**Kick-off memo: DIY sweeping robot kit**

Schools and hobby shops ask us for a science kit that does a real job. We want a small robot that a child from eight up builds and then lets loose to sweep dust across a smooth floor. We plan for 100,000 kits a year.

**What it must do**
- Travel by itself at 0.1 m/s or more. It needs no steering, but should get away from a wall unaided.
- Run on 3 V from ordinary household cells, changed without tools. It may draw up to 0.75 W and should run for seven hours.
- Show the child how its circuit is opened and closed.

**Building it**
- A screwdriver and a small spanner are enough. No soldering, no wet glue.

**Limits**
- Within 115 x 115 mm on the floor. It must pass under furniture with 100 mm of room, whatever the position of its switch.
- 150 g at most, with cells.
- It takes 30 N from a hand pressed on the middle of its top, and 10 N from a finger on the switch in the direction it is worked.
- A motor held fast must not overheat wiring or cells. EN 71-1 and IEC 62115 apply.
- Body and frame must not be plastic; our school customers insist. The outside carries our printed artwork all round, and a face.

**Cost**
- 3 euros ex works, without cells.

**Who makes it**
- We are a mid-sized kit maker with routers, laser cutters, a print and finishing room, a moulding hall and packing lines. Regular suppliers cover castings, sheet metal, turned and headed parts, springs, rubber, textiles, wire harnesses and catalogue motors.

## Design

### One motor has to sweep and travel

The power limit settles the drive. A small 3 V gear motor takes about 0.15 A running free.

| Drive | Result |
|---|---|
| Two motors on wheels, pad dragged behind | 2 x 0.15 A x 3 V = 0.9 W before any load: over 0.75 W, and a second motor to pay for. Two motors held to 0.10 A each would take 0.2 A before any load, all that seven hours allow |
| One motor on a wheel, pad dragged | Within the power, but the pad only wipes, and the robot stops dead at a wall |
| One motor turning the pad, which also pushes | One motor does both jobs: chosen |

The motor is the common right-angle toy type, 48:1, 120 rpm free, bought to a limit of 0.10 A running free. The 38 mm square pad has its corners 26.5 mm from the shaft, so they move at 0.33 m/s. The robot should reach about half of that. At 120:1 the corners would do 0.13 m/s, and the robot would miss 0.1 m/s.

### Making a flat pad push

A pad lying flat gives torque but no thrust, because the friction on opposite sides cancels. The robot therefore leans forward by 2 degrees and bears on the pad's front. That front moves sideways, so the robot travels sideways.

The rear could stand on a plain skid, but the robot would then only circle round it. Two free wheels, 50 mm apart and one behind the other in the direction of travel, hold it to a path.

With 116 g centred near the middle of the drum, the weight is 1.14 N. The wheels touch 19 mm behind the centre and the pad 36 mm ahead:

- Load on the felt: 1.14 x 19/55 = 0.39 N.
- Push at a friction of 0.3: 0.12 N.
- Wheel drag on 4 mm bushes: 0.75 N x 0.2 x 4/18 = 0.03 N.
- Torque to turn the pad: 0.39 x 0.3 x 26.5 mm = 3 N mm. The motor gives 8 N mm at the fuse's holding current and is rated at 40 N mm at stall on a full 3 V.

The treads are hard, so that the wheels can skid round at a wall. Rubber tyres would hold the robot there.

### A 100 mm drum round a 73 mm gear motor

The gear motor is 73 mm long, and its shaft sits near one end. With the shaft in the middle of the drum, the motor's tail would reach 57 mm out. I put the shaft 10 mm ahead of the centre and turn the case by 72 degrees. The tail then clears the band's inside, at 49 mm radius, by 0.9 mm.

A 94 mm deck carries the gear motor below and the cells above. Three radial uprights hold a band 100 mm across. The rear upright has a toe that reaches under the gear motor and carries the wheel beam.

### Cells on top, lying down

AA cells give about 1.4 Ah at a useful voltage, which is seven hours at 0.2 A. The motor gives 40 N mm per ampere above its free current, so turning the pad with 3 N mm adds 0.075 A. At the type's usual 0.15 A free, that would make 0.225 A and leave 6.2 hours. Hence the limit of 0.10 A: 1.4 Ah / (0.10 + 0.075) A = 8 hours, one to spare for a floor that grips more or weaker cells. AAA cells hold less than half. Two C cells, at about 65 g each, bring the robot to 200 g.

The cells lie flat. The 59 mm holder stood on end would reach 106 mm. A snap-on keeper holds them and pulls off by a knob.

### A switch that a child can read

A bought slide switch hides its contacts and needs its own leads soldered. A knife switch just behind the holder's front wall shows the gap from above, and it joins the two cells directly. Its pivot rivet is also one cell's plus contact, and its jaw shares a rivet with the other cell's spring. The cost aim favours this too.

A disc spring presses the blade with 38 N, so it stays where it is put. The rivet's shoulder seats on the wall, so setting the rivet cannot crush the spring. A sloping step stops the blade at 22 degrees and the side wall at 129.

### A pad held fast

The limit on the free current asks for less friction, not for another winding, so the motor keeps its 2.7 ohm. Stalled, 3 V drives 3/(2.7 + 1 + 0.3) = 0.75 A through motor, fuse and cells. The resettable fuse holds 0.30 A, above the 0.20 A drawn at a wall, and trips at 0.60 A. Fuse, rear poles and their solder joints sit under a cemented cover.

Both leads leave through slots in this cover and run under the holder, which stands on 3 mm feet. Their keyed plug, 5.8 x 4.5 mm, drops through a 9 mm hole in the deck to a socket stuck on with foam tape underneath. Two strips of tape hold the leads.

### Sheets that lock without glue

The frame must not be plastic. A 1 mm steel deck would weigh 52 g against about 10 g in plywood, and put the robot over 150 g. Plywood 2.85 mm thick goes into 2.75 mm slots for a push fit. Sheets vary by more than that 0.1 mm, so the slots must be cut to each batch's measured thickness. Laser cutting leaves square slot ends, so the sheets bottom on each other. A router's round ends would hold them apart.

| Piece | Material | Process |
|---|---|---|
| Deck, uprights, wheel beam | Plywood | Laser cut |
| Band | White card | Steel-rule die, rolled |
| Pad; foam tape | Felt; foam | Steel-rule die |
| Holder, keeper, terminal cover, pad carrier | ABS | Injection moulded |
| Wheels | Acetal | Injection moulded |
| Blade | Steel DC01, nickel plated | Stamped |
| Switch jaw | Phosphor bronze | Stamped |
| Solder tags | Brass C260 | Stamped |
| Rivets | Brass C260 | Cold headed |
| Cell springs | Spring steel | Coiled, plated |

At 100,000 a year the moulds pay. They ask for 0.6 degrees of draft on deep walls. The holder's cell fingers are cored through windows in its floor, so only its front and rear faces need slides. Gear motor, fuse, connectors, disc spring, bushes, screws and nuts are bought.

### Building and service

The factory rivets and solders the holder complete, with leads and plug. The child then:

1. Bolts the wheels to the beam and the gear motor under the deck, and sticks on the socket.
2. Pushes in the uprights and the beam.
3. Lays the leads on the deck, bolts the holder over them and plugs in.
4. Fits carrier, screw and pad, then wraps and tapes the band.
5. Fits the cells and snaps in the keeper.

The gear motor's screws lie under the holder. To reach them, take off the band, which hides the holder's nuts, then the cells and two screws.

### Check against the brief

| Target | Verdict |
|---|---|
| 0.1 m/s | To be tested; estimate 0.18 m/s |
| Gets away from a wall | To be tested; the felt must grip better than the wheels |
| 3 V; cells changed without tools | 3 V: met, 2 x 1.5 V. Change: to be tested; the keeper's pull-off force is not worked out, and its barbs must be eased if fingers slip off the 5.4 mm knob |
| 0.75 W | To be tested; estimate 0.20 A x 3 V = 0.6 W at a wall |
| Seven hours | To be tested; estimate 1.4 Ah / 0.175 A = 8 hours |
| Visible circuit | Met: the blade is seen to leave the jaw |
| Screwdriver and spanner only | Met; the rest is push fits and tape |
| 115 x 115 mm | Met: 100 x 103 mm |
| Under 100 mm | Met: 85 mm with the blade upright |
| 150 g | Estimated 116 g; to be weighed |
| 30 N on the top | To be tested. The beam sees 9.8 N x 25 mm / 34 mm³ = 7 MPa. The motor's shaft sees 10.4 N x 26.5 mm / 10 mm³ = 28 MPa, and no thrust rating is given for its gear case; its maker must be asked for one |
| 10 N on the switch | Shut: met, with 25 N on 2.4 mm² of the stop, 10 MPa where ABS takes about 40. Wide open: to be tested, as 34 N may dent the wall's edge, which then needs a sloping seat too |
| Motor held fast | To be tested. Fresh cells drive 0.75 A and trip the fuse, but at 2.4 V the stall current is only 0.6 A and it may not trip; if anything then overheats, the fuse must trip lower |
| EN 71-1, IEC 62115 | To be tested |
| Body not plastic; artwork and face | Body and frame: met with plywood and card. Artwork and face: not in the model yet; the band is blank and must be printed |
| 3 euros | Not costed; served by the single catalogue motor, the switch built into the holder and the die-cut band. The motor's limit of 0.10 A may cost more. The parts list must be priced before release |

Weak spots that stay open:

- The blade is formable steel, not a spring. About 5 N straight rearward on its raised tip bends it (5 x 21.5 / 0.38 mm³ = 280 MPa). Hardened spring steel must replace it.
- A hand on the front end of the holder, not its middle, puts 26 N on the pad. That gives about 70 MPa in the shaft and 60 MPa in the pad carrier's arm, which may break them. The arm needs deeper gussets, and the shaft a rest that takes this load off it.
- The pad pushes dust about and does not collect it. Whether this suffices is still for you to say.

Before release, samples of the gear motor must keep to 0.10 A running free and to the speed, stall torque and stall current they are ordered with. The robot must then sweep for seven hours above 0.1 m/s on one pair of AA cells.

design.py (build123d, millimetres) builds the pieces and their assembly, and ends with product, the parts list, where each made piece names the folder of its shop programs. Its other words: bodies: what moves as one, the first standing still; joins: how the copies of a body hold; joints: a tree, each at 0 in the pose drawn; holds_by: the pair that keeps a setting, or hand, or load; flexible: thin and springy; stops: copies that meet at the end of a range; rolls: how it runs on the floor; cables: drawn only; order: each copy with the way it comes from, and how far; show: about six seconds of the product at work; set: formed after fitting; along: threaded on before the wire is fixed; bends: pressed aside as the other moves; yearly: how many are made in a year; spec: the ratings, loads, sizes and flows of such a product; drives: what moves each axis. Part 1 of 2:

FILE: design.py
import math

from build123d import *


DRAFT = 0.6  # degrees, on deep moulded walls
LEAN = math.tan(math.radians(DRAFT))
LEAD, FINE_LEAD = 0.4, 0.15  # lead-in of slots and sockets, and of rivets and pegs
INNER_R = 0.4  # between a moulded wall and its floor
RUN = 0.2  # running play on a diameter

# Band: white card, its print left off
BAND_R = 50
BAND_T = 1
BAND_H = 34
BAND_Z = 12  # lower edge above the floor
BAND_IN = BAND_R - BAND_T
LAP_ANGLE = 9  # each end runs this far past the rear upright
LAP_STEP = BAND_T + 0.1  # the outer end lies over the inner one and its tape
HEAD_W, HEAD_H, HEAD_R = 22, 13.5, 3.4
CAP_W, CAP_H, CAP_R = 14, 17.5, 3.8
EAR_W, EAR_H, EAR_R = 27.5, 10, 2.5
EAR_NECK, NECK_R = 1, 1.4  # the ears' lower corners curve in so far before they meet the rim

# Plywood frame
PLY = 2.85  # nominal 3 mm basswood plywood
SLOT = PLY - 0.1  # push fit without glue
DECK_D = 94
DECK_Z = 41  # underside
DECK_TOP = DECK_Z + PLY
LAP_R = 38.5  # where the slots of deck and upright bottom on each other
UPRIGHT_ANGLES = (210, 330)
UPRIGHT_W, UPRIGHT_H, UPRIGHT_R = 19, 45, 3
UPRIGHT_Z = 7
REAR_ANGLE, SET_BACK = 90, 5.4  # above the deck the rear upright stands back from the terminal cover
TOE_L, TOE_H, TOE_R, TOE_LAP = 10.5, 11, 1.5, 4  # its toe reaches under the gear motor and carries the wheel beam
FINGER_HOLE_D, FINGER_HOLE_R, FINGER_HOLE_ANGLES = 10, 39.5, (225, 315)
WIRE_HOLE_D, WIRE_HOLE_AT = 9, (-7, -36.5)  # in the open deck behind the head; the plug passes through it

# Pad and carrier
SHAFT_AT = (1.5, -10)  # ahead of the centre, so that the motor's tail fits inside the band
PAD_SIDE, PAD_T, PAD_R = 38, 3, 1
PAD_HOLE = 6  # a driver reaches the carrier's screw through it
PAD_ANGLE = -6  # of the carrier's arms, which lie along a diagonal of the pad
ARM_SPAN, ARM_W = 57, 6
CARRIER_D, CARRIER_T = 32, 1.8
HUB_D, GUSSET_T, GUSSET_H, GUSSET_SPANS = 9.4, 1.2, 5, (50, 18)
HUB_WEB, HUB_WELL_D = 1.2, 4.9
HUB_GAP = 1  # below the gear case

# Two hard wheels in tandem lift the rear, so that the pad bears with its front only and drives the robot along them
STANCE_ANGLE = 2
WHEEL_X, WHEEL_D, WHEEL_W, WHEEL_R = 25, 18, 4, 1
WHEEL_RIM, WHEEL_WEB, WHEEL_HUB_D = 1.6, 1.5, 7.2
BUSH_D, BUSH_BORE, BUSH_L, BUSH_FLANGE_D, BUSH_FLANGE_T = 4, 3.1, 5, 7, 0.6
BEAM_Y, BEAM_FOOT, BEAM_TOP, BEAM_WAIST, BEAM_END_R = 23, 2.5, 16, 16, 4.5  # front face, lower and upper edge, width of the level top
WHEEL_Y = BEAM_Y - BUSH_L + RUN  # its flat face
PAD_TOE = SHAFT_AT[1] - (PAD_SIDE / 2 - PAD_R) * math.sqrt(2) * math.cos(math.radians(PAD_ANGLE)) - PAD_R
AXLE_Z = WHEEL_D / 2 - (WHEEL_Y + WHEEL_R - PAD_TOE) * math.tan(math.radians(STANCE_ANGLE))

# The common right-angle "TT" toy gear motor: origin on the output axis in the middle of the case, x toward the motor
CASE_ANGLE = 72
CASE_W, CASE_HALF, CASE_R, CASE_NOSE = 22.5, 9.4, 4.5, 11.2
CASE_Z = DECK_Z - CASE_HALF
CRADLE_L, CRADLE_WALL = 10, 1
LUG_L, LUG_W, LUG_T, LUG_R, LUG_HOLE = 5, 5, 2.6, 0.8, 2.6
PIP_X, PIP_D, PIP_H = 12, 4.4, 2
MOUNT_X, MOUNT_PITCH, MOUNT_D = 20.6, 17.5, 3.2  # M3 clearance
STRAP_T, STRAP_W, STRAP_R, STRAP_FROM, STRAP_HOLE = 0.75, 5.6, 1.5, 32.5, 3.5
MOTOR_X, MOTOR_D, MOTOR_FLATS, MOTOR_L, MOTOR_TAIL_D, MOTOR_TAIL_L = 28.5, 20, 15, 25, 10, 2
MOTOR_SHAFT_D, MOTOR_SHAFT_TAIL = 2, 1.3
MOTOR_TAG_X, MOTOR_TAG_Y, MOTOR_TAG_Z = 22.5, 5.8, -10.8
MOTOR_TAG_W, MOTOR_TAG_T = 2.4, 0.4
CAPACITOR_D, CAPACITOR_L, CAPACITOR_LEG = 2.5, 4, 0.5
SHAFT_D, SHAFT_FLATS, SHAFT_OUT, SHAFT_FLAT_L, SHAFT_BORE_L = 5.4, 3.7, 8.5, 8, 8  # the common toy wheel's double-D shaft
SHAFT_END = -CASE_HALF - SHAFT_OUT
JOURNAL_D = 7  # the shaft runs in both walls of the case

# Screws: the hub's locks in the thread that it forms
TAP_D, TAP_L, TAP_HEAD_D, TAP_HEAD_H, TAP_PILOT, TAP_CLEAR = 2.3, 8, 4.4, 1.9, 1.8, 2.5
BOLT_D, BOLT_HEAD_D, BOLT_HEAD_H, BOLT_POINT = 3, 5.6, 2.4, 0.35  # ISO 7045
BOLT_L, AXLE_L, FOOT_SCREW_L = 25, 12, 8
NUT_AF, NUT_H, LOCK_D, LOCK_T = 5.5, 2.4, 6.2, 0.6  # ISO 4032 hexagon; its captive lock washer is drawn without teeth

# Cells and contacts
CELL_D, CELL_L, CELL_CAP_D, CELL_CAP_H = 14.3, 50.3, 5.1, 1.2  # IEC LR6
CELL_MOST = 14.5  # the largest that the standard allows
CELL_X = 7.8
SPRING_D, SPRING_WIRE, SPRING_L, SPRING_FREE, SPRING_COILS = 4.6, 0.4, 3.5, 7.5, 4
RIVET_D, RIVET_BORE, RIVET_HOLE = 2.5, 1.8, 2.6
FLANGE_D, FLANGE_T, BUTTON_H = 4.8, 0.5, 0.6  # head of the rivet under a spring
BUTTON_D = SPRING_D - 2 * SPRING_WIRE - 0.1  # centres the spring's end coil
CONE_D, CONE_RIM, CONE_H, CONE_TOP_D = 6, 0.2, 1.4, 2  # head of the plus rivet: the cell's cap slides up its cone
SHOULDER_D, SHOULDER_HOLE = 4, 4.15
PETALS, PETAL_R, PETAL_W = 6, 2.6, 1
PETAL_T = (RIVET_D - RIVET_BORE) / 2
TAG_D, TAG_T, TAG_W, TAG_FLAT, TAG_TAIL = 5.6, 0.5, 2.8, 3.6, 3.4
TAG_BEND, TAG_BEND_R, TAG_HOLE = 45, 0.5, 0.7

# Knife switch: angles above the level
BLADE_L, BLADE_W, BLADE_T = 26.5, 6.4, 0.6  # length from the pivot to the middle of the tip
HEEL_D, HEEL_R = 9, 2  # it carries the rim of the disc spring
RIB_FROM, RIB_TO, RIB_W, RIB_H, RIB_R = 5, 23.5, 3.2, 0.7, 0.6
BLADE_ANGLE = 37
BLADE_SHUT = 22
# DIN 2093 C 8, pressed from 0.45 to the height that the rivet's shoulder leaves it: 38 N, and 33 to 41 N if that is 0.05 off
DISC_D, DISC_BORE, DISC_T, DISC_H = 8, 4.2, 0.2, 0.28
SHOULDER_L = BLADE_T + DISC_H
# The jaw lies flat on the wall; the blade wedges behind it and lifts it by its own thickness, with about 4 N
JAW_T, JAW_R, JAW_CORNER_R = 0.5, 1.5, 0.5
JAW_NECK, JAW_INNER, JAW_OUTER, JAW_BRIDGE = 1.5, 3.7, 7.1, 2.8  # from its rivet: a U leads from the eye to the springy arm
JAW_FROM, JAW_W, JAW_LAP = 3.1, 3, 1  # the arm's end stands square to the shut blade, and its flat lies so far over the blade's edge
JAW_KNEE = 2 * CELL_X * math.sin(math.radians(BLADE_SHUT)) - BLADE_W / 2 + JAW_LAP
LIP_ANGLE, LIP_BEND_R, LIP_L, LIP_R = 45, 1, 1.5, 0.9  # the lip flares 1.5 rearward and leads the blade in

# Holder: origin in the middle of its underside
HOLDER_W, HOLDER_H, HOLDER_TOP_R, HOLDER_FOOT_R, HOLDER_EDGE_R = 33, 14.5, 4.5, 2.5, 0.4
HOLDER_FLOOR, FRONT_WALL, SIDE_WALL = 1.1, 1.4, 1.35
RECESS_D, RECESS_DEPTH, RING_D, RING_DEPTH = 6.2, 0.3, 8.4, 0.1
NICK_W, NICK_H, NICK_DEPTH, NICK_RIB = 4, 1.6, 0.2, 0.7  # in the middle of the front wall's top edge
GRIP = FRONT_WALL - RECESS_DEPTH + JAW_T
SHOULDER_GRIP = FRONT_WALL - RECESS_DEPTH + SHOULDER_L
REAR_WALL = GRIP - TAG_T
PLUS_SEAT_W, PLUS_SEAT_T, PLUS_SEAT_RAMP = 10.6, SHOULDER_GRIP - GRIP, 1.5  # the rear wall is thicker under the plus rivet
CELL_Z = HOLDER_FLOOR + CELL_D / 2
HOLDER_L = FRONT_WALL + SHOULDER_L + CONE_H + CELL_L + SPRING_L + FLANGE_T + REAR_WALL
FRONT_IN, REAR_IN = FRONT_WALL - HOLDER_L / 2, HOLDER_L / 2 - REAR_WALL
SIDE_IN = HOLDER_W / 2 - SIDE_WALL
SIDE_H, WAIST_H = 12.3, 6
FINGER_FROM, FINGER_TO, FINGER_TIP, FINGER_ROOT_Z, FINGER_TIP_Z = 12, 24, 14.4, 9.8, 11.8
WINDOW_X = 12.3  # floor windows under the fingers
RIDGE_W, RIDGE_H, RIDGE_L, FUNNEL = 1.1, 5, 41, 2  # the ridge slopes down to the keeper's slots
STOP_FROM, STOP_TO, STOP_T = -6.5, -2.6, 1.2  # from the jaw's rivet; it stops the blade and keeps the jaw from turning
FOOT_D, FOOT_H, FOOT_WELL_D = 8.4, 3, 6.1
SCREWED_FEET, PLAIN_FEET = [(-2.5, -24), (-2.5, 24)], [(-8.5, -3), (8.5, -3)]  # the screws' nuts clear the gear motor
HOLDER_Z = DECK_TOP + FOOT_H

# Terminal cover and fuse, on the holder's rear face: heights over its underside
COVER_W, COVER_H, COVER_DEPTH, COVER_WALL, COVER_R = 24.8, 13.7, 5.2, 1.2, 2
PEG_X, PEG_Z, PEG_D, PEG_L, PEG_HOLE, POST_D = 4.5, 11.7, 1.6, 1, 1.65, 2.2
FUSE_D, FUSE_T, FUSE_PITCH, FUSE_LEG_D = 7.4, 3, 5.1, 0.5
FUSE_Z, FUSE_OUT = 8.5, 2  # the middle of its disc, which stands clear of wall and cover
FUSE_FOOT_Z, FUSE_BEND_R = 1.8, 1  # one leg is bent across to the plus tag; the other is cropped at the red lead
RED_Z, BLACK_Z, BLACK_OUT = 4.6, 3, 3.3  # where the leads leave; the cover's slots grip them

# Cell keeper: the block with the round boss
KEEPER_W, KEEPER_L, KEEPER_T, KEEPER_Y = 17, 16, 1.1, -6
KEEPER_Z = HOLDER_FLOOR + CELL_MOST  # high enough to lie over the largest cells
KEEPER_R, KEEPER_EDGE_R = 0.8, 0.3
SKIRT_W, SKIRT_T, SKIRT_H = 13.5, 1.4, 2.2
NOTCH_X, NOTCH_W, NOTCH_DEPTH = 4.5, 2, 0.4
COLLAR_D, COLLAR_H, KNOB_D, KNOB_H, KNOB_R, KNOB_CORE = 8.2, 0.8, 5.4, 2, 0.6, 3
LEG_W, LEG_ROOT, LEG_TIP, LEG_SLOT = 1.42, 3.6, 2.2, (1.7, 4)
BARB, BARB_L, BARB_LAND, BARB_RAMP = 0.7, 2.5, 1.2, 0.5

# Leads, their plug and socket, and the two strips of tape that hold them down
WIRE_D, WIRE_BEND_R, WIRE_GAP = 1.2, 4, 0.1  # 26 AWG stranded
TAPE_W, TAPE_T, TAPE_FOOT = 6, 0.15, 3
DECK_TAPE_AT, CASE_TAPE_X = (-37.6, 11.6), 13
PLUG_W, PLUG_H, PLUG_L, POLE_PITCH = 5.8, 4.5, 6.85, 2  # JST PH
NOSE_W, NOSE_H, NOSE_L, NOSE_GRIP, KEY_W, KEY_H = 4.8, 3.2, 5, 0.04, 2, 0.6
SOCKET_W, SOCKET_H, SOCKET_L, SOCKET_AT = 6.6, 5.6, 11, (-17, -22)  # under the deck
FOAM_L, FOAM_W, FOAM_T, FOAM_R = 10, 6, 1, 1

UP = (Align.CENTER, Align.CENTER, Align.MIN)
DOWN = (Align.CENTER, Align.CENTER, Align.MAX)


def polar(r, degrees):
    return r * math.cos(math.radians(degrees)), r * math.sin(math.radians(degrees))


def both(x, y):
    return [(x, y), (x, -y)]


# ---------------------------------------------------------------- frame and band


def head_outline():
    """The right half of the cut-out head, from the rim up: x, height over the rim, corner radius."""
    return [
        (EAR_W / 2 - EAR_NECK, 0, 0), (EAR_W / 2, EAR_NECK, NECK_R), (EAR_W / 2, EAR_H, EAR_R), (HEAD_W / 2, EAR_H, 0),
        (HEAD_W / 2, HEAD_H, HEAD_R), (CAP_W / 2, HEAD_H, 0), (CAP_W / 2, CAP_H, CAP_R),
    ]


def make_band():
    corners = head_outline() + [(-x, z, r) for x, z, r in reversed(head_outline())]
    with BuildPart() as band:
        with BuildSketch():
            with BuildLine():
                for r in (BAND_IN, BAND_R):
                    CenterArc((0, 0), r, 90 - LAP_ANGLE, 270 + LAP_ANGLE)
                    Line((r, 0), (r, LAP_STEP))
                    CenterArc((0, LAP_STEP), r, 0, 90 + LAP_ANGLE)
                Line(*(polar(r, 90 - LAP_ANGLE) for r in (BAND_IN, BAND_R)))
                Line(*(Vector(polar(r, 90 + LAP_ANGLE)) + (0, LAP_STEP) for r in (BAND_IN, BAND_R)))
            make_face()
        extrude(amount=BAND_H)
        with BuildPart():
            with BuildSketch(Plane.XZ.shift_origin((0, 0, BAND_H))) as head:
                Polygon(*[(x, z) for x, z, _ in corners], align=None)
                for x, z, r in corners:
                    if r:
                        fillet(head.vertices().sort_by_distance((x, z, 0))[0], r)
            extrude(amount=BAND_R)
            with BuildSketch(Plane.XY.offset(BAND_H)):
                Circle(BAND_R)
                Circle(BAND_IN, mode=Mode.SUBTRACT)
            extrude(amount=CAP_H, mode=Mode.INTERSECT)
    return band.part


def lap_slot(mouth, bottom):
    """Half of a cross-lap along x, with a lead-in at its mouth."""
    way = math.copysign(1, bottom - mouth)
    side = [(mouth - way, SLOT / 2 + LEAD + 1), (mouth + way * LEAD, SLOT / 2), (bottom, SLOT / 2)]
    points = side + [(x, -y) for x, y in reversed(side)]
    return points if way < 0 else points[::-1]


def mount_holes():
    """Where the gear case's two bolts pass the deck."""
    return [tuple(Vector(x, y).rotate(Axis.Z, CASE_ANGLE) + SHAFT_AT)[:2] for x, y in both(MOUNT_X, MOUNT_PITCH / 2)]


def make_deck():
    with BuildPart() as deck:
        with BuildSketch():
            Circle(DECK_D / 2)
            with Locations(*[Rot(0, 0, a) for a in (REAR_ANGLE, *UPRIGHT_ANGLES)]):
                Polygon(*lap_slot(DECK_D / 2, LAP_R), align=None, mode=Mode.SUBTRACT)
        extrude(amount=PLY)
        with Locations(*[polar(FINGER_HOLE_R, a) for a in FINGER_HOLE_ANGLES]):
            Hole(FINGER_HOLE_D / 2)
        with Locations(WIRE_HOLE_AT):
            Hole(WIRE_HOLE_D / 2)
        with Locations(*mount_holes(), *SCREWED_FEET):
            Hole(MOUNT_D / 2)
    return deck.part


DECK_LEVEL = DECK_Z + PLY / 2 - UPRIGHT_Z  # the middle of an upright's slot, over its foot
UPRIGHT_IN = BAND_IN - UPRIGHT_W


def make_upright():
    """Origin at the foot of the inner edge; x outward, y up."""
    with BuildPart() as upright:
        with BuildSketch() as outline:
            Rectangle(UPRIGHT_W, UPRIGHT_H, align=(Align.MIN, Align.MIN))
            fillet(outline.vertices(), UPRIGHT_R)
            with Locations((0, DECK_LEVEL)):
                Polygon(*lap_slot(0, LAP_R - UPRIGHT_IN), align=None, mode=Mode.SUBTRACT)
        extrude(amount=PLY)
    return upright.part


def round_corners(sketch, corners, r):
    fillet([sketch.vertices().sort_by_distance((x, y, 0))[0] for x, y in corners], r)


def make_rear_upright():
    """Laid out like the other two."""
    toe = [(0, TOE_H), (-TOE_L, TOE_H), (-TOE_L, 0)]
    back = [(UPRIGHT_W, 0), (UPRIGHT_W, UPRIGHT_H), (SET_BACK, UPRIGHT_H)]
    with BuildPart() as upright:
        with BuildSketch() as outline:
            Polygon(*toe, *back, (SET_BACK, DECK_LEVEL), (0, DECK_LEVEL), align=None)
            round_corners(outline, back, UPRIGHT_R)
            round_corners(outline, toe, TOE_R)
            with Locations((0, DECK_LEVEL)):
                Polygon(*lap_slot(0, LAP_R - UPRIGHT_IN), align=None, mode=Mode.SUBTRACT)
            round_corners(outline, [(SET_BACK, DECK_LEVEL + SLOT / 2)], LEAD)
            with Locations(Pos(BEAM_Y + PLY / 2 - UPRIGHT_IN, 0) * Rot(0, 0, 90)):
                Polygon(*lap_slot(0, TOE_LAP), align=None, mode=Mode.SUBTRACT)
        extrude(amount=PLY)
    return upright.part


# ---------------------------------------------------------------- wheels


def make_beam():
    """Origin under its middle, level with the pad's underside; y up. The robot's weight presses it home in the toe."""
    end, shoulder = WHEEL_X + BEAM_END_R, AXLE_Z + BEAM_END_R
    ends = [(-end, shoulder), (-end, BEAM_FOOT), (end, BEAM_FOOT), (end, shoulder)]
    with BuildPart() as beam:
        with BuildSketch() as outline:
            Polygon(*ends, (BEAM_WAIST / 2, BEAM_TOP), (-BEAM_WAIST / 2, BEAM_TOP), align=None)
            round_corners(outline, ends, UPRIGHT_R)
            with Locations(Rot(0, 0, 90)):
                Polygon(*lap_slot(BEAM_TOP, UPRIGHT_Z + TOE_LAP), align=None, mode=Mode.SUBTRACT)
        extrude(amount=PLY)
        with Locations((-WHEEL_X, AXLE_Z), (WHEEL_X, AXLE_Z)):
            Hole(MOUNT_D / 2)
    return beam.part


def make_wheel():
    """Its flat face lies on z = 0; it is cored from the other side."""
    with BuildPart() as wheel:
        Cylinder(WHEEL_D / 2, WHEEL_W, align=UP)
        fillet(wheel.edges().filter_by(GeomType.CIRCLE), WHEEL_R)
        with BuildSketch(Plane.XY.offset(WHEEL_W)):
            Circle(WHEEL_D / 2 - WHEEL_RIM)
            Circle(WHEEL_HUB_D / 2, mode=Mode.SUBTRACT)
        extrude(amount=WHEEL_WEB - WHEEL_W, mode=Mode.SUBTRACT)
        fillet(wheel.edges().filter_by(GeomType.CIRCLE).filter_by_position(Axis.Z, WHEEL_WEB - 0.01, WHEEL_WEB + 0.01), INNER_R)
        Hole((BUSH_D + RUN) / 2)
        chamfer(wheel.edges().group_by(Axis.Z)[-1].sort_by(SortBy.LENGTH)[0], LEAD)
    return wheel.part


# ---------------------------------------------------------------- pad


def make_pad():
    with BuildPart() as pad:
        with BuildSketch():
            RectangleRounded(PAD_SIDE, PAD_SIDE, PAD_R)
        extrude(amount=PAD_T)
        Hole(PAD_HOLE / 2)
    return pad.part


HUB_H = CASE_Z - CASE_HALF - HUB_GAP - PAD_T
SOCKET_Z = CASE_Z + SHAFT_END - PAD_T


def make_carrier():
    with BuildPart() as carrier:
        with BuildSketch():
            Circle(CARRIER_D / 2)
            SlotOverall(ARM_SPAN, ARM_W)
        extrude(amount=CARRIER_T, taper=DRAFT)
        with BuildSketch():
            Circle(HUB_D / 2)
        extrude(amount=HUB_H, taper=DRAFT)
        # Four gussets between hub and plate
        for turn, span in zip((0, 90), GUSSET_SPANS):
            with BuildSketch(Plane.XY.offset(CARRIER_T)):
                Rectangle(span, GUSSET_T, rotation=turn)
            with BuildSketch(Plane.XY.offset(CARRIER_T + GUSSET_H)):
                Rectangle(HUB_D - 1, GUSSET_T - 2 * GUSSET_H * LEAN, rotation=turn)
            loft()
        # Socket for the double-D shaft, with its lead-in
        with BuildSketch(Plane.XY.offset(HUB_H)):
            Circle((SHAFT_D + RUN) / 2)
            Rectangle(HUB_D, SHAFT_FLATS + RUN, mode=Mode.INTERSECT)
        extrude(amount=SOCKET_Z - HUB_H, taper=DRAFT, mode=Mode.SUBTRACT)
        chamfer(carrier.faces().sort_by(Axis.Z)[-1].inner_wires()[0].edges(), LEAD)
        with BuildSketch():
            Circle(HUB_WELL_D / 2)
        extrude(amount=SOCKET_Z - HUB_WEB, taper=DRAFT, mode=Mode.SUBTRACT)
        Hole(TAP_CLEAR / 2)
    return carrier.part


# ---------------------------------------------------------------- holder and switch


def drafted_post(x, y, d, root, end):
    """A round post or well, d across at root, that narrows toward end."""
    with BuildPart(mode=Mode.PRIVATE) as post:
        with BuildSketch(Plane.XY.offset(root)):
            with Locations((x, y)):
                Circle(d / 2)
        extrude(amount=end - root, taper=DRAFT)
    return post.part


def finger_room():
    """What lies under a cell finger, seen from the front: it opens through the floor."""
    return [(WINDOW_X, 0), (SIDE_IN + 0.2, 0), (SIDE_IN + 0.2 - FINGER_ROOT_Z * LEAN, FINGER_ROOT_Z), (FINGER_TIP, FINGER_TIP_Z)]


def finger_spans():
    return [(-FINGER_TO, -FINGER_FROM), (FINGER_FROM, FINGER_TO)]


def holder_section():
    lean = (HOLDER_H - HOLDER_FOOT_R) * LEAN
    with BuildSketch(mode=Mode.PRIVATE) as section:
        Polygon((-HOLDER_W / 2, 0), (HOLDER_W / 2, 0), (HOLDER_W / 2, HOLDER_FOOT_R), (HOLDER_W / 2 - lean, HOLDER_H),
                (lean - HOLDER_W / 2, HOLDER_H), (-HOLDER_W / 2, HOLDER_FOOT_R), align=None)
        fillet(section.vertices().group_by(Axis.Y)[-1], HOLDER_TOP_R)
        fillet(section.vertices().group_by(Axis.Y)[0], HOLDER_FOOT_R - 0.01)
    return section.sketch


def tapered_block(x0, x1, y0, y1, z0, z1, grow):
    """A block whose sides lean out (grow = 1) or in (grow = -1) from z0 to z1 by the draft."""
    with BuildPart(mode=Mode.PRIVATE) as block:
        for z, more in ((z0, 0), (z1, 2 * grow * abs(z1 - z0) * LEAN)):
            with BuildSketch(Plane.XY.offset(z)):
                with Locations(((x0 + x1) / 2, (y0 + y1) / 2)):
                    Rectangle(x1 - x0 + more, y1 - y0 + more)
        loft(ruled=True)
    return block.part


def finger_core(y0, y1):
    """The room under the right finger that runs from y0 to y1."""
    with BuildPart(mode=Mode.PRIVATE) as room:
        with BuildSketch(Plane.XZ.offset(-y0 + 1)):
            Polygon(*finger_room(), align=None)
        extrude(amount=y0 - y1 - 2)
        add(tapered_block(0, HOLDER_W, y0 - 0.2, y1 + 0.2, 0, HOLDER_H, -1), mode=Mode.INTERSECT)
    return room.part


LEG_SLOTS = [KEEPER_Y + way * (KEEPER_L / 2 + KEEPER_Z * LEAN + 0.05 - LEG_SLOT[1] / 2) for way in (-1, 1)]
STOP_RISE = 2 * CELL_X * math.tan(math.radians(BLADE_SHUT)) - BLADE_W / 2 / math.cos(math.radians(BLADE_SHUT))
FRONT_HOLES = [(-CELL_X, CELL_Z, RIVET_HOLE), (CELL_X, CELL_Z, RIVET_HOLE)]  # x, z, diameter
REAR_HOLES = [(-CELL_X, CELL_Z, RIVET_HOLE), (CELL_X, CELL_Z, SHOULDER_HOLE), (-PEG_X, PEG_Z, PEG_HOLE), (PEG_X, PEG_Z, PEG_HOLE)]


def make_holder():
    seat = (CELL_Z - HEEL_D / 2 - HOLDER_FLOOR) * LEAN
    front, rear = Plane.XZ.offset(HOLDER_L / 2), Plane.XZ.offset(-HOLDER_L / 2)
    with BuildPart() as holder:
        with BuildSketch(Plane.XZ):
            add(holder_section())
        outside = extrude(amount=HOLDER_L / 2, both=True)
        fillet(holder.faces().sort_by(Axis.Y)[0].edges(), HOLDER_EDGE_R)
        # The bay for both cells
        with BuildPart(mode=Mode.SUBTRACT) as bay:
            add(tapered_block(-SIDE_IN, SIDE_IN, FRONT_IN + seat, REAR_IN - seat, HOLDER_FLOOR, HOLDER_H, 1))
            fillet(bay.edges().filter_by(Axis.Y).group_by(Axis.Z)[0], HOLDER_FOOT_R - HOLDER_FLOOR)
        lift = (SIDE_H - HOLDER_FLOOR) * LEAN - seat
        add(tapered_block(-HOLDER_W, HOLDER_W, FRONT_IN - lift, REAR_IN + lift, SIDE_H, HOLDER_H, 1), mode=Mode.SUBTRACT)
        # Four fingers curve over the cells
        for y0, y1 in finger_spans():
            finger = tapered_block(FINGER_TIP, HOLDER_W, y0, y1, FINGER_ROOT_Z - 1, HOLDER_H, -1) & outside
            add([finger, finger.mirror(Plane.YZ)])
            add([finger_core(y0, y1), finger_core(y0, y1).mirror(Plane.YZ)], mode=Mode.SUBTRACT)
        # The sides are cut down in the middle, for a grip on the cells
        add(tapered_block(-HOLDER_W, HOLDER_W, -FINGER_FROM - 0.3, FINGER_FROM + 0.3, WAIST_H, HOLDER_H, 1), mode=Mode.SUBTRACT)
        # The ridge between the cells, with a funnel down to each of the keeper's slots
        with BuildPart():
            add(tapered_block(-RIDGE_W / 2, RIDGE_W / 2, -RIDGE_L / 2, RIDGE_L / 2, HOLDER_FLOOR, RIDGE_H, -1))
            with BuildSketch(Plane.YZ):
                with Locations(*[(y, HOLDER_FLOOR) for y in LEG_SLOTS]):
                    mouth, throat, rise = LEG_SLOT[1] / 2 + FUNNEL, LEG_SLOT[1] / 2, RIDGE_H - HOLDER_FLOOR
                    Polygon((-throat, 0), (throat, 0), (mouth, rise), (-mouth, rise), align=None)
            extrude(amount=RIDGE_W, both=True, mode=Mode.SUBTRACT)
        for y in LEG_SLOTS:
            add(tapered_block(-LEG_SLOT[0] / 2, LEG_SLOT[0] / 2, y - LEG_SLOT[1] / 2, y + LEG_SLOT[1] / 2, 0, RIDGE_H, 1), mode=Mode.SUBTRACT)
        # The shut blade lies on the stop's sloping top
        with BuildPart():
            add(tapered_block(CELL_X + STOP_FROM, CELL_X + STOP_TO, FRONT_IN - 0.5, FRONT_IN + STOP_T, HOLDER_FLOOR, HOLDER_H, -1))
            split(bisect_by=Plane((CELL_X, 0, CELL_Z + STOP_RISE), z_dir=Vector(0, 0, 1).rotate(Axis.Y, -BLADE_SHUT)), keep=Keep.BOTTOM)
        # Seat of the rear plus rivet, ramped at the top for the cell's cap
        with BuildPart():
            add(tapered_block(CELL_X - PLUS_SEAT_W / 2, CELL_X + PLUS_SEAT_W / 2, REAR_IN - PLUS_SEAT_T - seat, REAR_IN + 0.5, HOLDER_FLOOR, HOLDER_H, -1))
            split(bisect_by=Plane((0, REAR_IN + 0.2, HOLDER_H), z_dir=(0, -PLUS_SEAT_RAMP, PLUS_SEAT_T)), keep=Keep.BOTTOM)
        # Four hollow feet leave room for the leads and the bolts' heads; two take the screws
        for x, y in SCREWED_FEET + PLAIN_FEET:
            add(drafted_post(x, y, FOOT_D, 0, -FOOT_H))
            add(drafted_post(x, y, FOOT_WELL_D, HOLDER_FLOOR, HOLDER_FLOOR - FOOT_H), mode=Mode.SUBTRACT)
        with Locations(*SCREWED_FEET):
            Hole(MOUNT_D / 2, FOOT_H)
        # Front face: a stepped recess round each rivet's star, and the nick
        for d, depth in ((RING_D, RING_DEPTH), (RECESS_D, RECESS_DEPTH)):
            with BuildSketch(front):
                with Locations((-CELL_X, CELL_Z), (CELL_X, CELL_Z)):
                    Circle(d / 2)
            extrude(amount=-depth, mode=Mode.SUBTRACT)
        with BuildSketch(front):
            with Locations((0, HOLDER_H)):
                RectangleRounded(NICK_W, 2 * NICK_H, INNER_R)
                Rectangle(NICK_RIB, 2 * NICK_H, mode=Mode.SUBTRACT)
        extrude(amount=-NICK_DEPTH, mode=Mode.SUBTRACT)
        for face, holes in ((front, FRONT_HOLES), (rear, REAR_HOLES)):
            with BuildSketch(face):
                for x, z, d in holes:
                    with Locations((x, z)):
                        Circle(d / 2)
            extrude(amount=2 * FRONT_WALL, both=True, mode=Mode.SUBTRACT)
    return holder.part


def cover_outline(inset):
    with BuildSketch(mode=Mode.PRIVATE) as outline:
        with Locations((0, -COVER_H / 2)):
            RectangleRounded(COVER_W - 2 * inset, COVER_H - 2 * inset, COVER_R - inset)
    return outline.sketch


def make_cover():
    """Origin on the holder's rear face, at its underside; y down, z rearward. It shuts in both poles, the fuse and their solder joints."""
    room = COVER_DEPTH - COVER_WALL
    with BuildPart() as cover:
        extrude(cover_outline(0), COVER_DEPTH, taper=DRAFT)
        fillet(cover.edges().group_by(Axis.Z)[-1], COVER_WALL)
        with BuildPart(mode=Mode.SUBTRACT) as inside:
            extrude(cover_outline(COVER_WALL), room, taper=DRAFT)
            fillet(inside.edges().group_by(Axis.Z)[-1], INNER_R)
        # Two posts flank the fuse and carry the pegs
        for x in (-PEG_X, PEG_X):
            add(drafted_post(x, -PEG_Z, POST_D, room + INNER_R, 0))
            with Locations((x, -PEG_Z)):
                Cylinder(PEG_D / 2, PEG_L, align=DOWN)
        chamfer(cover.edges().group_by(Axis.Z)[0], FINE_LEAD)
        for way, z, out in ((-1, RED_Z, FUSE_OUT), (1, BLACK_Z, BLACK_OUT)):
            with BuildSketch(Plane.YZ.offset(way * COVER_W / 2)):
                with Locations((-z, out)):
                    Circle(WIRE_D / 2)
                    Polygon((-WIRE_D / 2, 0), (-WIRE_D / 2 - 2 * out * LEAN, -out), (WIRE_D / 2 + 2 * out * LEAN, -out), (WIRE_D / 2, 0), align=None)
            extrude(amount=2 * COVER_WALL, both=True, mode=Mode.SUBTRACT)
    return cover.part


def make_keeper():
    """Origin under its middle, level with the holder's underside."""
    top, foot = KEEPER_Z + KEEPER_T, KEEPER_L / 2 + KEEPER_Z * LEAN
    with BuildPart() as keeper:
        with BuildSketch(Plane.XY.offset(KEEPER_Z)):
            RectangleRounded(KEEPER_W, KEEPER_L, KEEPER_R)
        extrude(amount=KEEPER_T)
        fillet(keeper.edges().group_by(Axis.Z)[-1], KEEPER_EDGE_R)
        # A saddle at each end lies on the cells
        with BuildPart():
            with Locations(*[(0, way * (KEEPER_L - SKIRT_T) / 2, KEEPER_Z) for way in (-1, 1)]):
                Box(SKIRT_W, SKIRT_T, SKIRT_H, align=DOWN)
            with BuildSketch(Plane.XZ):
                with Locations((-CELL_X, CELL_Z), (CELL_X, CELL_Z)):
                    Circle(KEEPER_Z - CELL_Z + 0.05)
            extrude(amount=KEEPER_L, both=True, mode=Mode.SUBTRACT)
        with Locations((0, 0, KEEPER_Z)):
            with GridLocations(2 * NOTCH_X, KEEPER_L, 2, 2):
                Box(NOTCH_W, 2 * NOTCH_DEPTH, 3 * SKIRT_H, mode=Mode.SUBTRACT)
        # Two legs pass between the cells and hook under the holder's floor; both flanks of a barb slope
        with BuildPart(mode=Mode.PRIVATE) as leg:
            with BuildSketch(Plane.YZ):
                Polygon((KEEPER_L / 2, KEEPER_Z), (KEEPER_L / 2 - LEG_ROOT, KEEPER_Z), (foot - LEG_TIP, -BARB_L), (foot - 0.2, -BARB_L),
                        (foot + BARB, -BARB_LAND), (foot + BARB, -BARB_RAMP), (foot, 0), align=None)
            extrude(amount=LEG_W / 2, both=True)
            add(tapered_block(-LEG_W / 2, LEG_W / 2, 0, KEEPER_L, KEEPER_Z, -BARB_L, -1), mode=Mode.INTERSECT)
        with PolarLocations(0, 2):
            add(leg.part)
        with Locations((0, 0, top)):
            Cylinder(COLLAR_D / 2, COLLAR_H, align=UP)
            fillet(keeper.edges().group_by(Axis.Z)[-1], KEEPER_EDGE_R)
            Cylinder(KNOB_D / 2, COLLAR_H + KNOB_H, align=UP)
            fillet(keeper.edges().group_by(Axis.Z)[-1], KNOB_R)
        add(drafted_post(0, 0, KNOB_CORE, KEEPER_Z, KEEPER_Z + COLLAR_H + KNOB_H - 0.2), mode=Mode.SUBTRACT)
    return keeper.part


def make_blade():
    with BuildPart() as rib:
        with BuildSketch():
            with Locations(((RIB_FROM + RIB_TO) / 2, 0)):
                SlotOverall(RIB_TO - RIB_FROM, RIB_W)
        extrude(amount=RIB_H, taper=45)
        fillet(rib.edges().group_by(Axis.Z)[-1], RIB_R)
    with BuildPart() as blade:
        with BuildSketch() as outline:
            with Locations((BLADE_L / 2, 0)):
                SlotCenterToCenter(BLADE_L, BLADE_W)
            Circle(HEEL_D / 2)
            round_corners(outline, both(BLADE_W / 2, BLADE_W / 2), HEEL_R)
            Circle(SHOULDER_HOLE / 2, mode=Mode.SUBTRACT)
        extrude(amount=BLADE_T)
        with Locations((0, 0, BLADE_T)):
            add(rib.part)
        add(rib.part, mode=Mode.SUBTRACT)
    return blade.part


def past_bend(flat, t, r, angle):
    """The underside of a strip that bends up at x = flat, where the bend ends."""
    out, up = polar(r + t, angle - 90)
    return Plane((flat + out, 0, r + t + up), x_dir=Vector(1, 0, 0).rotate(Axis.Y, -angle), z_dir=Vector(0, 0, 1).rotate(Axis.Y, -angle))


def jaw_outline(end):
    """Origin on the rivet, y along the shut blade; the arm runs on to x = end. The foot stands on the holder's floor."""
    cos, sin = polar(1, BLADE_SHUT)

    def level(right, up):
        return up * cos - right * sin, right * cos + up * sin

    def elbow(y, right):
        return (y * cos - right) / sin, y

    foot, eye = HOLDER_FLOOR - CELL_Z, FLANGE_D / 2
    outer = [level(-eye, foot), level(JAW_OUTER, foot), elbow(JAW_FROM + JAW_W, JAW_OUTER)]
    bight = [level(JAW_INNER, foot + JAW_BRIDGE), level(JAW_NECK, foot + JAW_BRIDGE)]
    with BuildSketch(mode=Mode.PRIVATE) as outline:
        Polygon(level(JAW_NECK, 0), *bight[::-1], elbow(JAW_FROM, JAW_INNER), (end, JAW_FROM), (end, JAW_FROM + JAW_W), *outer[::-1], level(-eye, 0), align=None)
        round_corners(outline, [*outer, elbow(JAW_FROM, JAW_INNER)], JAW_R)
        round_corners(outline, bight, (JAW_INNER - JAW_NECK) / 2 - 0.05)
        Circle(eye)
        round_corners(outline, [level(JAW_NECK, -math.sqrt(eye**2 - JAW_NECK**2))], JAW_CORNER_R)
    return outline.sketch


def make_jaw():
    with BuildPart() as jaw:
        extrude(jaw_outline(JAW_KNEE), JAW_T)
        Hole(RIVET_HOLE / 2)
        revolve(jaw.faces().sort_by(Axis.X)[-1], Axis((JAW_KNEE, 0, JAW_T + LIP_BEND_R), (0, -1, 0)), LIP_ANGLE)
        with BuildSketch(past_bend(JAW_KNEE, JAW_T, LIP_BEND_R, LIP_ANGLE)) as lip:
            with Locations((0, JAW_FROM)):
                Rectangle(LIP_L, JAW_W, align=(Align.MIN, Align.MIN))
            fillet(lip.vertices().group_by(Axis.X)[-1], LIP_R)
        extrude(amount=JAW_T)
    return jaw.part


TAG_TAIL_PLANE = past_bend(TAG_FLAT, TAG_T, TAG_BEND_R, TAG_BEND)


def make_tag():
    with BuildPart() as tag:
        with BuildSketch():
            Circle(TAG_D / 2)
            Rectangle(TAG_FLAT, TAG_W, align=(Align.MIN, Align.CENTER))
            Circle(RIVET_HOLE / 2, mode=Mode.SUBTRACT)
        extrude(amount=TAG_T)
        revolve(tag.faces().sort_by(Axis.X)[-1], Axis((TAG_FLAT, 0, TAG_T + TAG_BEND_R), (0, -1, 0)), TAG_BEND)
        with BuildSketch(TAG_TAIL_PLANE):
            Rectangle(TAG_TAIL - TAG_W / 2, TAG_W, align=(Align.MIN, Align.CENTER))
            with Locations((TAG_TAIL - TAG_W / 2, 0)):
                Circle(TAG_W / 2)
                Circle(TAG_HOLE / 2, mode=Mode.SUBTRACT)
        extrude(amount=TAG_T)
    return tag.part


# Half sections of the two rivets, from the axis round the head to the shank; z = 0 under the head
SPRING_HEAD = [(0, FLANGE_T + BUTTON_H), (BUTTON_D / 2 - FINE_LEAD, FLANGE_T + BUTTON_H), (BUTTON_D / 2, FLANGE_T + BUTTON_H - FINE_LEAD), (BUTTON_D / 2, FLANGE_T),
               (FLANGE_D / 2, FLANGE_T), (FLANGE_D / 2, 0), (RIVET_D / 2, 0)]
PLUS_HEAD = [(0, CONE_H), (CONE_TOP_D / 2, CONE_H), (CONE_D / 2, CONE_RIM), (CONE_D / 2, 0), (SHOULDER_D / 2, 0),
             (SHOULDER_D / 2, FINE_LEAD - SHOULDER_L), (SHOULDER_D / 2 - FINE_LEAD, -SHOULDER_L), (RIVET_D / 2, -SHOULDER_L)]


def star_rivet(head, grip):
    """As set: the tubular tail is split into a star."""
    with BuildPart() as rivet:
        with BuildSketch(Plane.XZ):
            Polygon((0, -grip), (RIVET_BORE / 2, -grip), (RIVET_BORE / 2, -grip - PETAL_T), (RIVET_D / 2, -grip - PETAL_T), *reversed(head), align=None)
        revolve(axis=Axis.Z)
        with BuildSketch(Plane.XY.offset(-grip)):
            with PolarLocations((RIVET_BORE / 2 + PETAL_R) / 2, PETALS):
                RectangleRounded(PETAL_R - RIVET_BORE / 2, PETAL_W, 0.15)
        extrude(amount=-PETAL_T)
    return rivet.part


def make_rivet():
    return star_rivet(SPRING_HEAD, GRIP)


def make_shoulder_rivet():
    """The plus contact of each cell. At the pivot its shoulder seats on the wall, so that setting cannot crush the disc spring."""
    return star_rivet(PLUS_HEAD, SHOULDER_GRIP)


def ring(d, bore, h):
    with BuildPart() as part:
        with BuildSketch():
            Circle(d / 2)
            Circle(bore / 2, mode=Mode.SUBTRACT)
        extrude(amount=h)
    return part.part


def make_spring():
    return ring(SPRING_D, SPRING_D - 2 * SPRING_WIRE, SPRING_L)


def make_foam_tape():
    with BuildPart() as tape:
        with BuildSketch():
            RectangleRounded(FOAM_W, FOAM_L, FOAM_R)
        extrude(amount=FOAM_T)
    return tape.part


# ---------------------------------------------------------------- bought parts


def make_disc_spring():
    """As fitted: its rim lies on z = 0, on the blade."""
    with BuildPart() as disc:
        with BuildSketch(Plane.XZ):
            Polygon((DISC_D / 2, 0), (DISC_D / 2, DISC_T), (DISC_BORE / 2, DISC_H), (DISC_BORE / 2, DISC_H - DISC_T), align=None)
        revolve(axis=Axis.Z)
    return disc.part


def make_cell():
    with BuildPart() as cell:
        Cylinder(CELL_D / 2, CELL_L - CELL_CAP_H, align=UP)
        chamfer(cell.edges().filter_by(GeomType.CIRCLE), 0.4)
        Cylinder(CELL_CAP_D / 2, CELL_L, align=UP)
    return cell.part


def motor_section(grow):
    with BuildSketch(mode=Mode.PRIVATE) as section:
        Circle(MOTOR_D / 2 + grow)
        Rectangle(MOTOR_D + 2 * grow, MOTOR_FLATS + 2 * grow, mode=Mode.INTERSECT)
    return section.sketch


def make_gear_case():
    """The outside of the gear motor's case, with the cradle and the strap that hold its motor."""
    tail, top = MOTOR_X + MOTOR_L + MOTOR_TAIL_L, MOTOR_FLATS / 2 + CRADLE_WALL
    with BuildPart() as case:
        with BuildSketch() as plan:
            with Locations((-CASE_NOSE, 0)):
                Rectangle(CASE_NOSE + MOTOR_X, CASE_W, align=(Align.MIN, Align.CENTER))
            fillet(plan.vertices().group_by(Axis.X)[0], CASE_R)
        extrude(amount=CASE_HALF, both=True)
        with BuildSketch(Plane.YZ.offset(MOTOR_X)):
            add(motor_section(CRADLE_WALL))
            add(motor_section(0), mode=Mode.SUBTRACT)
        extrude(amount=CRADLE_L)
        with BuildSketch(Plane.XZ):
            for grow, mode in ((STRAP_T, Mode.ADD), (0, Mode.SUBTRACT)):
                RectangleRounded(2 * (tail + grow), 2 * (top + grow), STRAP_R + grow, mode=mode)
            with Locations((STRAP_FROM, 0)):
                Rectangle(tail, CASE_W, align=(Align.MIN, Align.CENTER), mode=Mode.INTERSECT)
        extrude(amount=STRAP_W / 2, both=True)
        with BuildSketch(Plane.YZ.offset(tail)):
            Circle(STRAP_HOLE / 2)
        extrude(amount=STRAP_T, mode=Mode.SUBTRACT)
        with BuildSketch():
            with Locations((-CASE_NOSE, 0)):
                RectangleRounded(2 * LUG_L, LUG_W, LUG_R)
            with Locations((-CASE_NOSE - LUG_L / 2, 0)):
                Circle(LUG_HOLE / 2, mode=Mode.SUBTRACT)
        extrude(amount=LUG_T / 2, both=True)
        with Locations((PIP_X, 0, -CASE_HALF)):
            Cylinder(PIP_D / 2, PIP_H, align=DOWN)
        with Locations(*both(MOUNT_X, MOUNT_PITCH / 2)):
            Hole(MOUNT_D / 2)
        Hole(JOURNAL_D / 2)
    return case.part


def make_motor():
    """Front face at x = 0, tail toward +x, solder tags down."""
    with BuildPart() as motor:
        with BuildSketch(Plane.YZ):
            add(motor_section(0))
        extrude(amount=MOTOR_L)
        for d, end in ((MOTOR_TAIL_D, MOTOR_TAIL_L), (MOTOR_SHAFT_D, MOTOR_TAIL_L + MOTOR_SHAFT_TAIL)):
            with BuildSketch(Plane.YZ.offset(MOTOR_L)):
                Circle(d / 2)
            extrude(amount=end)
        for y in (-MOTOR_TAG_Y, MOTOR_TAG_Y):
            with BuildSketch(Plane.XZ.offset(y)):
                with Locations((MOTOR_TAG_X, (MOTOR_TAG_Z - MOTOR_FLATS / 2) / 2)):
                    SlotCenterToCenter(-MOTOR_TAG_Z - MOTOR_FLATS / 2, MOTOR_TAG_W, rotation=90)
            extrude(amount=MOTOR_TAG_T / 2, both=True)
    return motor.part


def make_output_shaft():
    with BuildPart() as shaft:
        with BuildSketch(Plane.XY.offset(SHAFT_END)):
            Circle(SHAFT_D / 2)
            Rectangle(SHAFT_D, SHAFT_FLATS, mode=Mode.INTERSECT)
        extrude(amount=SHAFT_FLAT_L)
        chamfer(shaft.edges().group_by(Axis.Z)[0], LEAD)
        with BuildSketch(Plane.XY.offset(SHAFT_END + SHAFT_FLAT_L)):
            Circle((JOURNAL_D - RUN / 2) / 2)
        extrude(amount=CASE_HALF - LEAD - SHAFT_END - SHAFT_FLAT_L)
        with Locations((0, 0, SHAFT_END)):
            Cylinder(TAP_PILOT / 2, SHAFT_BORE_L, align=UP, mode=Mode.SUBTRACT)
    return shaft.part


def make_capacitor():
    with BuildPart() as capacitor:
        Cylinder(CAPACITOR_D / 2, CAPACITOR_L, rotation=(90, 0, 0))
        fillet(capacitor.edges().filter_by(GeomType.CIRCLE), 0.8)
        Cylinder(CAPACITOR_LEG / 2, 2 * MOTOR_TAG_Y - MOTOR_TAG_T, rotation=(90, 0, 0))
    return capacitor.part


def make_fuse():
    """With its legs formed; it lies in the same frame as the terminal cover."""
    with BuildPart() as fuse:
        with Locations((0, -FUSE_Z, FUSE_OUT)):
            Cylinder(FUSE_D / 2, FUSE_T)
        fillet(fuse.edges().filter_by(GeomType.CIRCLE), FUSE_T / 3)
        with BuildLine(Plane.XY.offset(FUSE_OUT)) as leg:
            FilletPolyline((FUSE_PITCH / 2, -FUSE_Z), (FUSE_PITCH / 2, -FUSE_FOOT_Z), (CELL_X + TAG_W / 2, -FUSE_FOOT_Z), radius=FUSE_BEND_R)
        roots = Plane.XZ.offset(FUSE_Z)
        with BuildSketch(roots):
            with Locations((FUSE_PITCH / 2, FUSE_OUT)):
                Circle(FUSE_LEG_D / 2)
        sweep(path=leg.line)
        with BuildSketch(roots):
            with Locations((-FUSE_PITCH / 2, FUSE_OUT)):
                Circle(FUSE_LEG_D / 2)
        extrude(amount=RED_Z - WIRE_D / 2 - FUSE_Z)
    return fuse.part


def plug_nose(width):
    """The part of the plug that enters the socket, with the key that lets it in one way only."""
    with BuildPart(mode=Mode.PRIVATE) as nose:
        with BuildSketch(Plane.XZ):
            Rectangle(width, NOSE_H)
            with Locations((0, -NOSE_H / 2)):
                Rectangle(KEY_W, 2 * KEY_H)
        extrude(amount=-NOSE_L)
    return nose.part


def make_plug():
    """Origin in the socket's mouth; it goes in along +y."""
    with BuildPart() as plug:
        add(plug_nose(NOSE_W + NOSE_GRIP))
        chamfer(plug.edges().group_by(Axis.Y)[-1], FINE_LEAD)
        Box(PLUG_W, PLUG_L - NOSE_L, PLUG_H, align=(Align.CENTER, Align.MAX, Align.CENTER))
    return plug.part


def make_socket():
    with BuildPart() as socket:
        Box(SOCKET_W, SOCKET_L, SOCKET_H, align=(Align.CENTER, Align.MIN, Align.CENTER))
        add(plug_nose(NOSE_W), mode=Mode.SUBTRACT)
    return socket.part


def make_bush():
    """Its flange stands on z = 0."""
    with BuildPart() as bush:
        Cylinder(BUSH_D / 2, BUSH_L, align=UP)
        chamfer(bush.edges().sort_by(Axis.Z)[-1], FINE_LEAD)
        Cylinder(BUSH_FLANGE_D / 2, BUSH_FLANGE_T, align=UP)
        Hole(BUSH_BORE / 2)
    return bush.part


def make_lead_tape():
    """As it lies over two leads that run along y."""
    width, height = 2 * (WIRE_D + WIRE_GAP), WIRE_D + 2 * WIRE_GAP
    with BuildPart() as tape:
        with BuildSketch(Plane.XZ):
            Rectangle(width + 2 * (TAPE_T + TAPE_FOOT), TAPE_T, align=(Align.CENTER, Align.MIN))
            for grow, mode in ((TAPE_T, Mode.ADD), (0, Mode.SUBTRACT)):
                RectangleRounded(width + 2 * grow, 2 * (height + grow), WIRE_D / 2 + grow, mode=mode)
            Rectangle(2 * (width + TAPE_FOOT), 2 * height, align=(Align.CENTER, Align.MIN), mode=Mode.INTERSECT)
        extrude(amount=TAPE_W / 2, both=True)
    return tape.part


def pan_screw(d, length, head_d, head_h, point):
    with BuildPart() as screw:
        Cylinder(head_d / 2, head_h, align=UP)
        fillet(screw.edges().sort_by(Axis.Z)[-1], head_h / 2)
        with Locations((0, 0, head_h)):
            for turn in (0, 90):
                Box(d, d / 4, head_h / 2, rotation=(0, 0, turn), align=DOWN, mode=Mode.SUBTRACT)
        Cylinder(d / 2, length, align=DOWN)
        chamfer(screw.edges().sort_by(Axis.Z)[0], point)
    return screw.part


def make_hub_screw():
    return pan_screw(TAP_D, TAP_L, TAP_HEAD_D, TAP_HEAD_H, 0.9)


def make_bolt():
    return pan_screw(BOLT_D, BOLT_L, BOLT_HEAD_D, BOLT_HEAD_H, BOLT_POINT)


def make_wheel_screw():
    return pan_screw(BOLT_D, AXLE_L, BOLT_HEAD_D, BOLT_HEAD_H, BOLT_POINT)


def make_holder_screw():
    return pan_screw(BOLT_D, FOOT_SCREW_L, BOLT_HEAD_D, BOLT_HEAD_H, BOLT_POINT)


def make_nut():
    with BuildPart() as nut:
        with BuildSketch():
            RegularPolygon(NUT_AF / 2, 6, major_radius=False)
        extrude(amount=NUT_H)
        with Locations((0, 0, NUT_H)):
            Cylinder(LOCK_D / 2, LOCK_T, align=UP)
        Hole(BOLT_D / 2)
    return nut.part


# ---------------------------------------------------------------- places

# All sizes are those of the level robot; on its wheels it leans forward about the pad's front corner
STANCE = Pos(0, PAD_TOE, 0) * Rot(STANCE_ANGLE, 0, 0) * Pos(0, -PAD_TOE, 0)
GEARBOX = STANCE * Pos(*SHAFT_AT, CASE_Z) * Rot(0, 0, CASE_ANGLE)
HOLDER = STANCE * Pos(0, 0, HOLDER_Z)
HOLDER_REAR = HOLDER * Pos(0, HOLDER_L / 2, 0) * Rot(-90, 0, 0)
TURNTABLE = STANCE * Pos(*SHAFT_AT, 0) * Rot(0, 0, PAD_ANGLE)
CONNECTOR = STANCE * Pos(*SOCKET_AT, DECK_Z - FOAM_T - SOCKET_H / 2)
DECK_TAPE = STANCE * Pos(*DECK_TAPE_AT, DECK_TOP)
CASE_TAPE = GEARBOX * Pos(CASE_TAPE_X, CASE_W / 2, 0) * Rot(-90, 0, 90) * Pos(CASE_HALF / 2, 0, 0)
AXLES = [STANCE * Pos(x, BEAM_Y, AXLE_Z) * Rot(90, 0, 0) for x in (-WHEEL_X, WHEEL_X)]  # on the beam's front face, z forward


def on_cell_axis(x, y, way, turn=0):
    """A place on a cell's axis: z points rearward (way = 1) or forward (-1), x stands turn degrees above the level."""
    along, up = polar(1, turn)
    return HOLDER * Location(Plane((x, y, CELL_Z), x_dir=(along, 0, up), z_dir=(0, way, 0)))

def in_deck(angle):
    """The place of an upright in the deck's slot at that angle."""
    return STANCE * Rot(0, 0, angle) * Pos(UPRIGHT_IN, PLY / 2, UPRIGHT_Z) * Rot(90, 0, 0)


if __name__ == "__main__":
    upright, rivet, shoulder_rivet, spring, cell, tag = make_upright(), make_rivet(), make_shoulder_rivet(), make_spring(), make_cell(), make_tag()
    screw, bolt, nut, lead_tape = make_holder_screw(), make_bolt(), make_nut(), make_lead_tape()
    wheel, bush, wheel_screw = make_wheel(), make_bush(), make_wheel_screw()
    assembly = Compound(children=[
        STANCE * Pos(0, 0, DECK_Z) * make_deck(),  # Deck-1
        *[in_deck(a) * upright for a in UPRIGHT_ANGLES],  # Upright
        in_deck(REAR_ANGLE) * make_rear_upright(),  # Rear upright-1
        STANCE * Pos(0, 0, BAND_Z) * make_band(),  # Band-1
        HOLDER * make_holder(),  # Holder-1
        *[HOLDER * Pos(x, y, HOLDER_FLOOR - FOOT_H) * screw for x, y in SCREWED_FEET],  # Holder screw
        HOLDER * Pos(0, KEEPER_Y, 0) * make_keeper(),  # Cell keeper-1
        on_cell_axis(-CELL_X, FRONT_IN, 1, BLADE_ANGLE) * make_blade(),  # Blade-1
        on_cell_axis(-CELL_X, FRONT_IN + BLADE_T, 1) * make_disc_spring(),  # Disc spring-1
        on_cell_axis(CELL_X, FRONT_IN, 1, 90 + BLADE_SHUT) * make_jaw(),  # Switch jaw-1
        on_cell_axis(-CELL_X, FRONT_IN + SHOULDER_L, 1) * shoulder_rivet,  # Shoulder rivet-1
        on_cell_axis(CELL_X, REAR_IN - PLUS_SEAT_T, -1) * shoulder_rivet,  # Shoulder rivet-2
        on_cell_axis(-CELL_X, REAR_IN, -1) * rivet,  # Contact rivet-1
        on_cell_axis(CELL_X, FRONT_IN + JAW_T, 1) * rivet,  # Contact rivet-2
        *[on_cell_axis(x, HOLDER_L / 2, 1, -90) * tag for x in (-CELL_X, CELL_X)],  # Solder tag
        HOLDER_REAR * make_fuse(),  # Fuse-1
        HOLDER_REAR * make_cover(),  # Terminal cover-1
        on_cell_axis(-CELL_X, REAR_IN - FLANGE_T, -1) * spring,  # Cell spring-1
        on_cell_axis(CELL_X, FRONT_IN + JAW_T + FLANGE_T, 1) * spring,  # Cell spring-2
        on_cell_axis(-CELL_X, REAR_IN - FLANGE_T - SPRING_L, -1) * cell,  # Cell-1
        on_cell_axis(CELL_X, FRONT_IN + JAW_T + FLANGE_T + SPRING_L, 1) * cell,  # Cell-2
        GEARBOX * make_gear_case(),  # Gear case-1
        GEARBOX * Pos(MOTOR_X, 0, 0) * make_motor(),  # Motor-1
        GEARBOX * Rot(0, 0, PAD_ANGLE - CASE_ANGLE) * make_output_shaft(),  # Output shaft-1
        GEARBOX * Pos(MOTOR_X + MOTOR_TAG_X, 0, MOTOR_TAG_Z) * make_capacitor(),  # Capacitor-1
        *[STANCE * Pos(x, y, DECK_TOP) * bolt for x, y in mount_holes()],  # Mounting screw
        *[GEARBOX * Pos(x, y, -CASE_HALF - LOCK_T - NUT_H) * nut for x, y in both(MOUNT_X, MOUNT_PITCH / 2)],  # Lock nut
        STANCE * Pos(0, BEAM_Y + PLY, 0) * Rot(90, 0, 0) * make_beam(),  # Wheel beam-1
        *[axle * bush for axle in AXLES],  # Wheel bush
        *[axle * Pos(0, 0, BEAM_Y - WHEEL_Y) * Rot(180, 0, 0) * wheel for axle in AXLES],  # Wheel
        *[axle * Pos(0, 0, BUSH_L) * wheel_screw for axle in AXLES],  # Wheel screw
        *[axle * Pos(0, 0, -PLY - LOCK_T - NUT_H) * nut for axle in AXLES],  # Lock nut
        *[STANCE * Pos(x, y, DECK_Z - LOCK_T - NUT_H) * Rot(0, 0, CASE_ANGLE) * nut for x, y in SCREWED_FEET],  # Lock nut
        CONNECTOR * Pos(0, SOCKET_L / 2, SOCKET_H / 2) * make_foam_tape(),  # Foam tape-1
        CONNECTOR * make_socket(),  # Socket-1
        CONNECTOR * make_plug(),  # Plug-1
        *[place * lead_tape for place in (DECK_TAPE, CASE_TAPE)],  # Lead tape
        TURNTABLE * Pos(0, 0, PAD_T) * make_carrier(),  # Pad carrier-1
        TURNTABLE * Pos(0, 0, PAD_T + SOCKET_Z - HUB_WEB) * Rot(180, 0, 0) * make_hub_screw(),  # Hub screw-1
        TURNTABLE * Rot(0, 0, 45) * make_pad(),  # Pad-1
    ])

# ---------------------------------------------------------------- product


def point(place, x, y, z):
    return list((place * Pos(x, y, z)).position)


def leaning(x, y, z):
    """A direction in the robot as it stands."""
    return list(Vector(x, y, z).rotate(Axis.X, STANCE_ANGLE))


WALL_EDGE = (SIDE_IN + (SIDE_H - HOLDER_FLOOR) * LEAN - CELL_X, SIDE_H - CELL_Z)  # the left wall's top edge, from the pivot
BLADE_OPEN = 180 - math.degrees(math.atan2(WALL_EDGE[1], WALL_EDGE[0]) + math.asin(BLADE_W / 2 / math.hypot(*WALL_EDGE)))
GEAR_MOTOR = "TT toy gear motor 48:1, single shaft, brushed DC 3 V 1 W, 120 rpm, stall 0.04 N m at 1.1 A, running free at most 0.10 A"
CELL_SHIFT = CELL_X + CELL_MOST / 2 - FINGER_TIP
PLATES = ("Upright-1", "Upright-2", "Rear upright-1")
BELOW, ABOVE, AHEAD, BEHIND = leaning(0, 0, -1), leaning(0, 0, 1), leaning(0, -1, 0), leaning(0, 1, 0)
TO_FRONT_WALL, TO_REAR_WALL = [leaning(0, 6, 0), leaning(0, 0, 30)], [leaning(0, -6, 0), leaning(0, 0, 30)]
LOW, HIGH = DECK_TOP + WIRE_D / 2 + WIRE_GAP, DECK_TOP + 1.5 * WIRE_D + 2 * WIRE_GAP  # a lead on the deck, and one that crosses over it
PLUG_Z = DECK_Z - FOAM_T - SOCKET_H / 2


def lead(finish, corners):
    """A lead that runs from corner to corner, with a round bend at each."""
    corners = [Vector(c) for c in corners]
    ways = [(b - a).normalized() for a, b in zip(corners, corners[1:])]
    through = [(corners[0], ways[0])]
    for corner, before, after in zip(corners[1:], ways, ways[1:]):
        reach = max(WIRE_BEND_R * math.tan(math.radians(before.get_angle(after)) / 2), 1.5)
        through += [(corner - before * reach, before), (corner + after * reach, after)]
    through.append((corners[-1], ways[-1]))
    return {"d": WIRE_D, "finish": finish, "through": [["frame", list(at), list(way)] for at, way in through]}


def points(place, *corners):
    return [point(place, *corner) for corner in corners]


def under_tape(place, side, before, after):
    """The two corners between which a lead runs straight under a tape, on one side of its middle."""
    return [point(place, side * WIRE_D / 2, y, WIRE_D / 2 + WIRE_GAP) for y in (before, after)]


def plug_end(side):
    """The last two corners of a lead to the plug's pole on that side."""
    return [point(CONNECTOR, side * POLE_PITCH / 2, y, 0) for y in (side - 11.5, NOSE_L - PLUG_L)]


def socket_start(side):
    return [point(CONNECTOR, side * POLE_PITCH / 2, y, 0) for y in (SOCKET_L, SOCKET_L + 4)]


def motor_end(side):
    """The last two corners of a lead to the motor's tag on that side."""
    y = side * (MOTOR_TAG_Y + MOTOR_TAG_T / 2 + WIRE_D / 2)
    return [point(GEARBOX, MOTOR_X + MOTOR_TAG_X - back, y, MOTOR_TAG_Z) for back in (9, 0)]
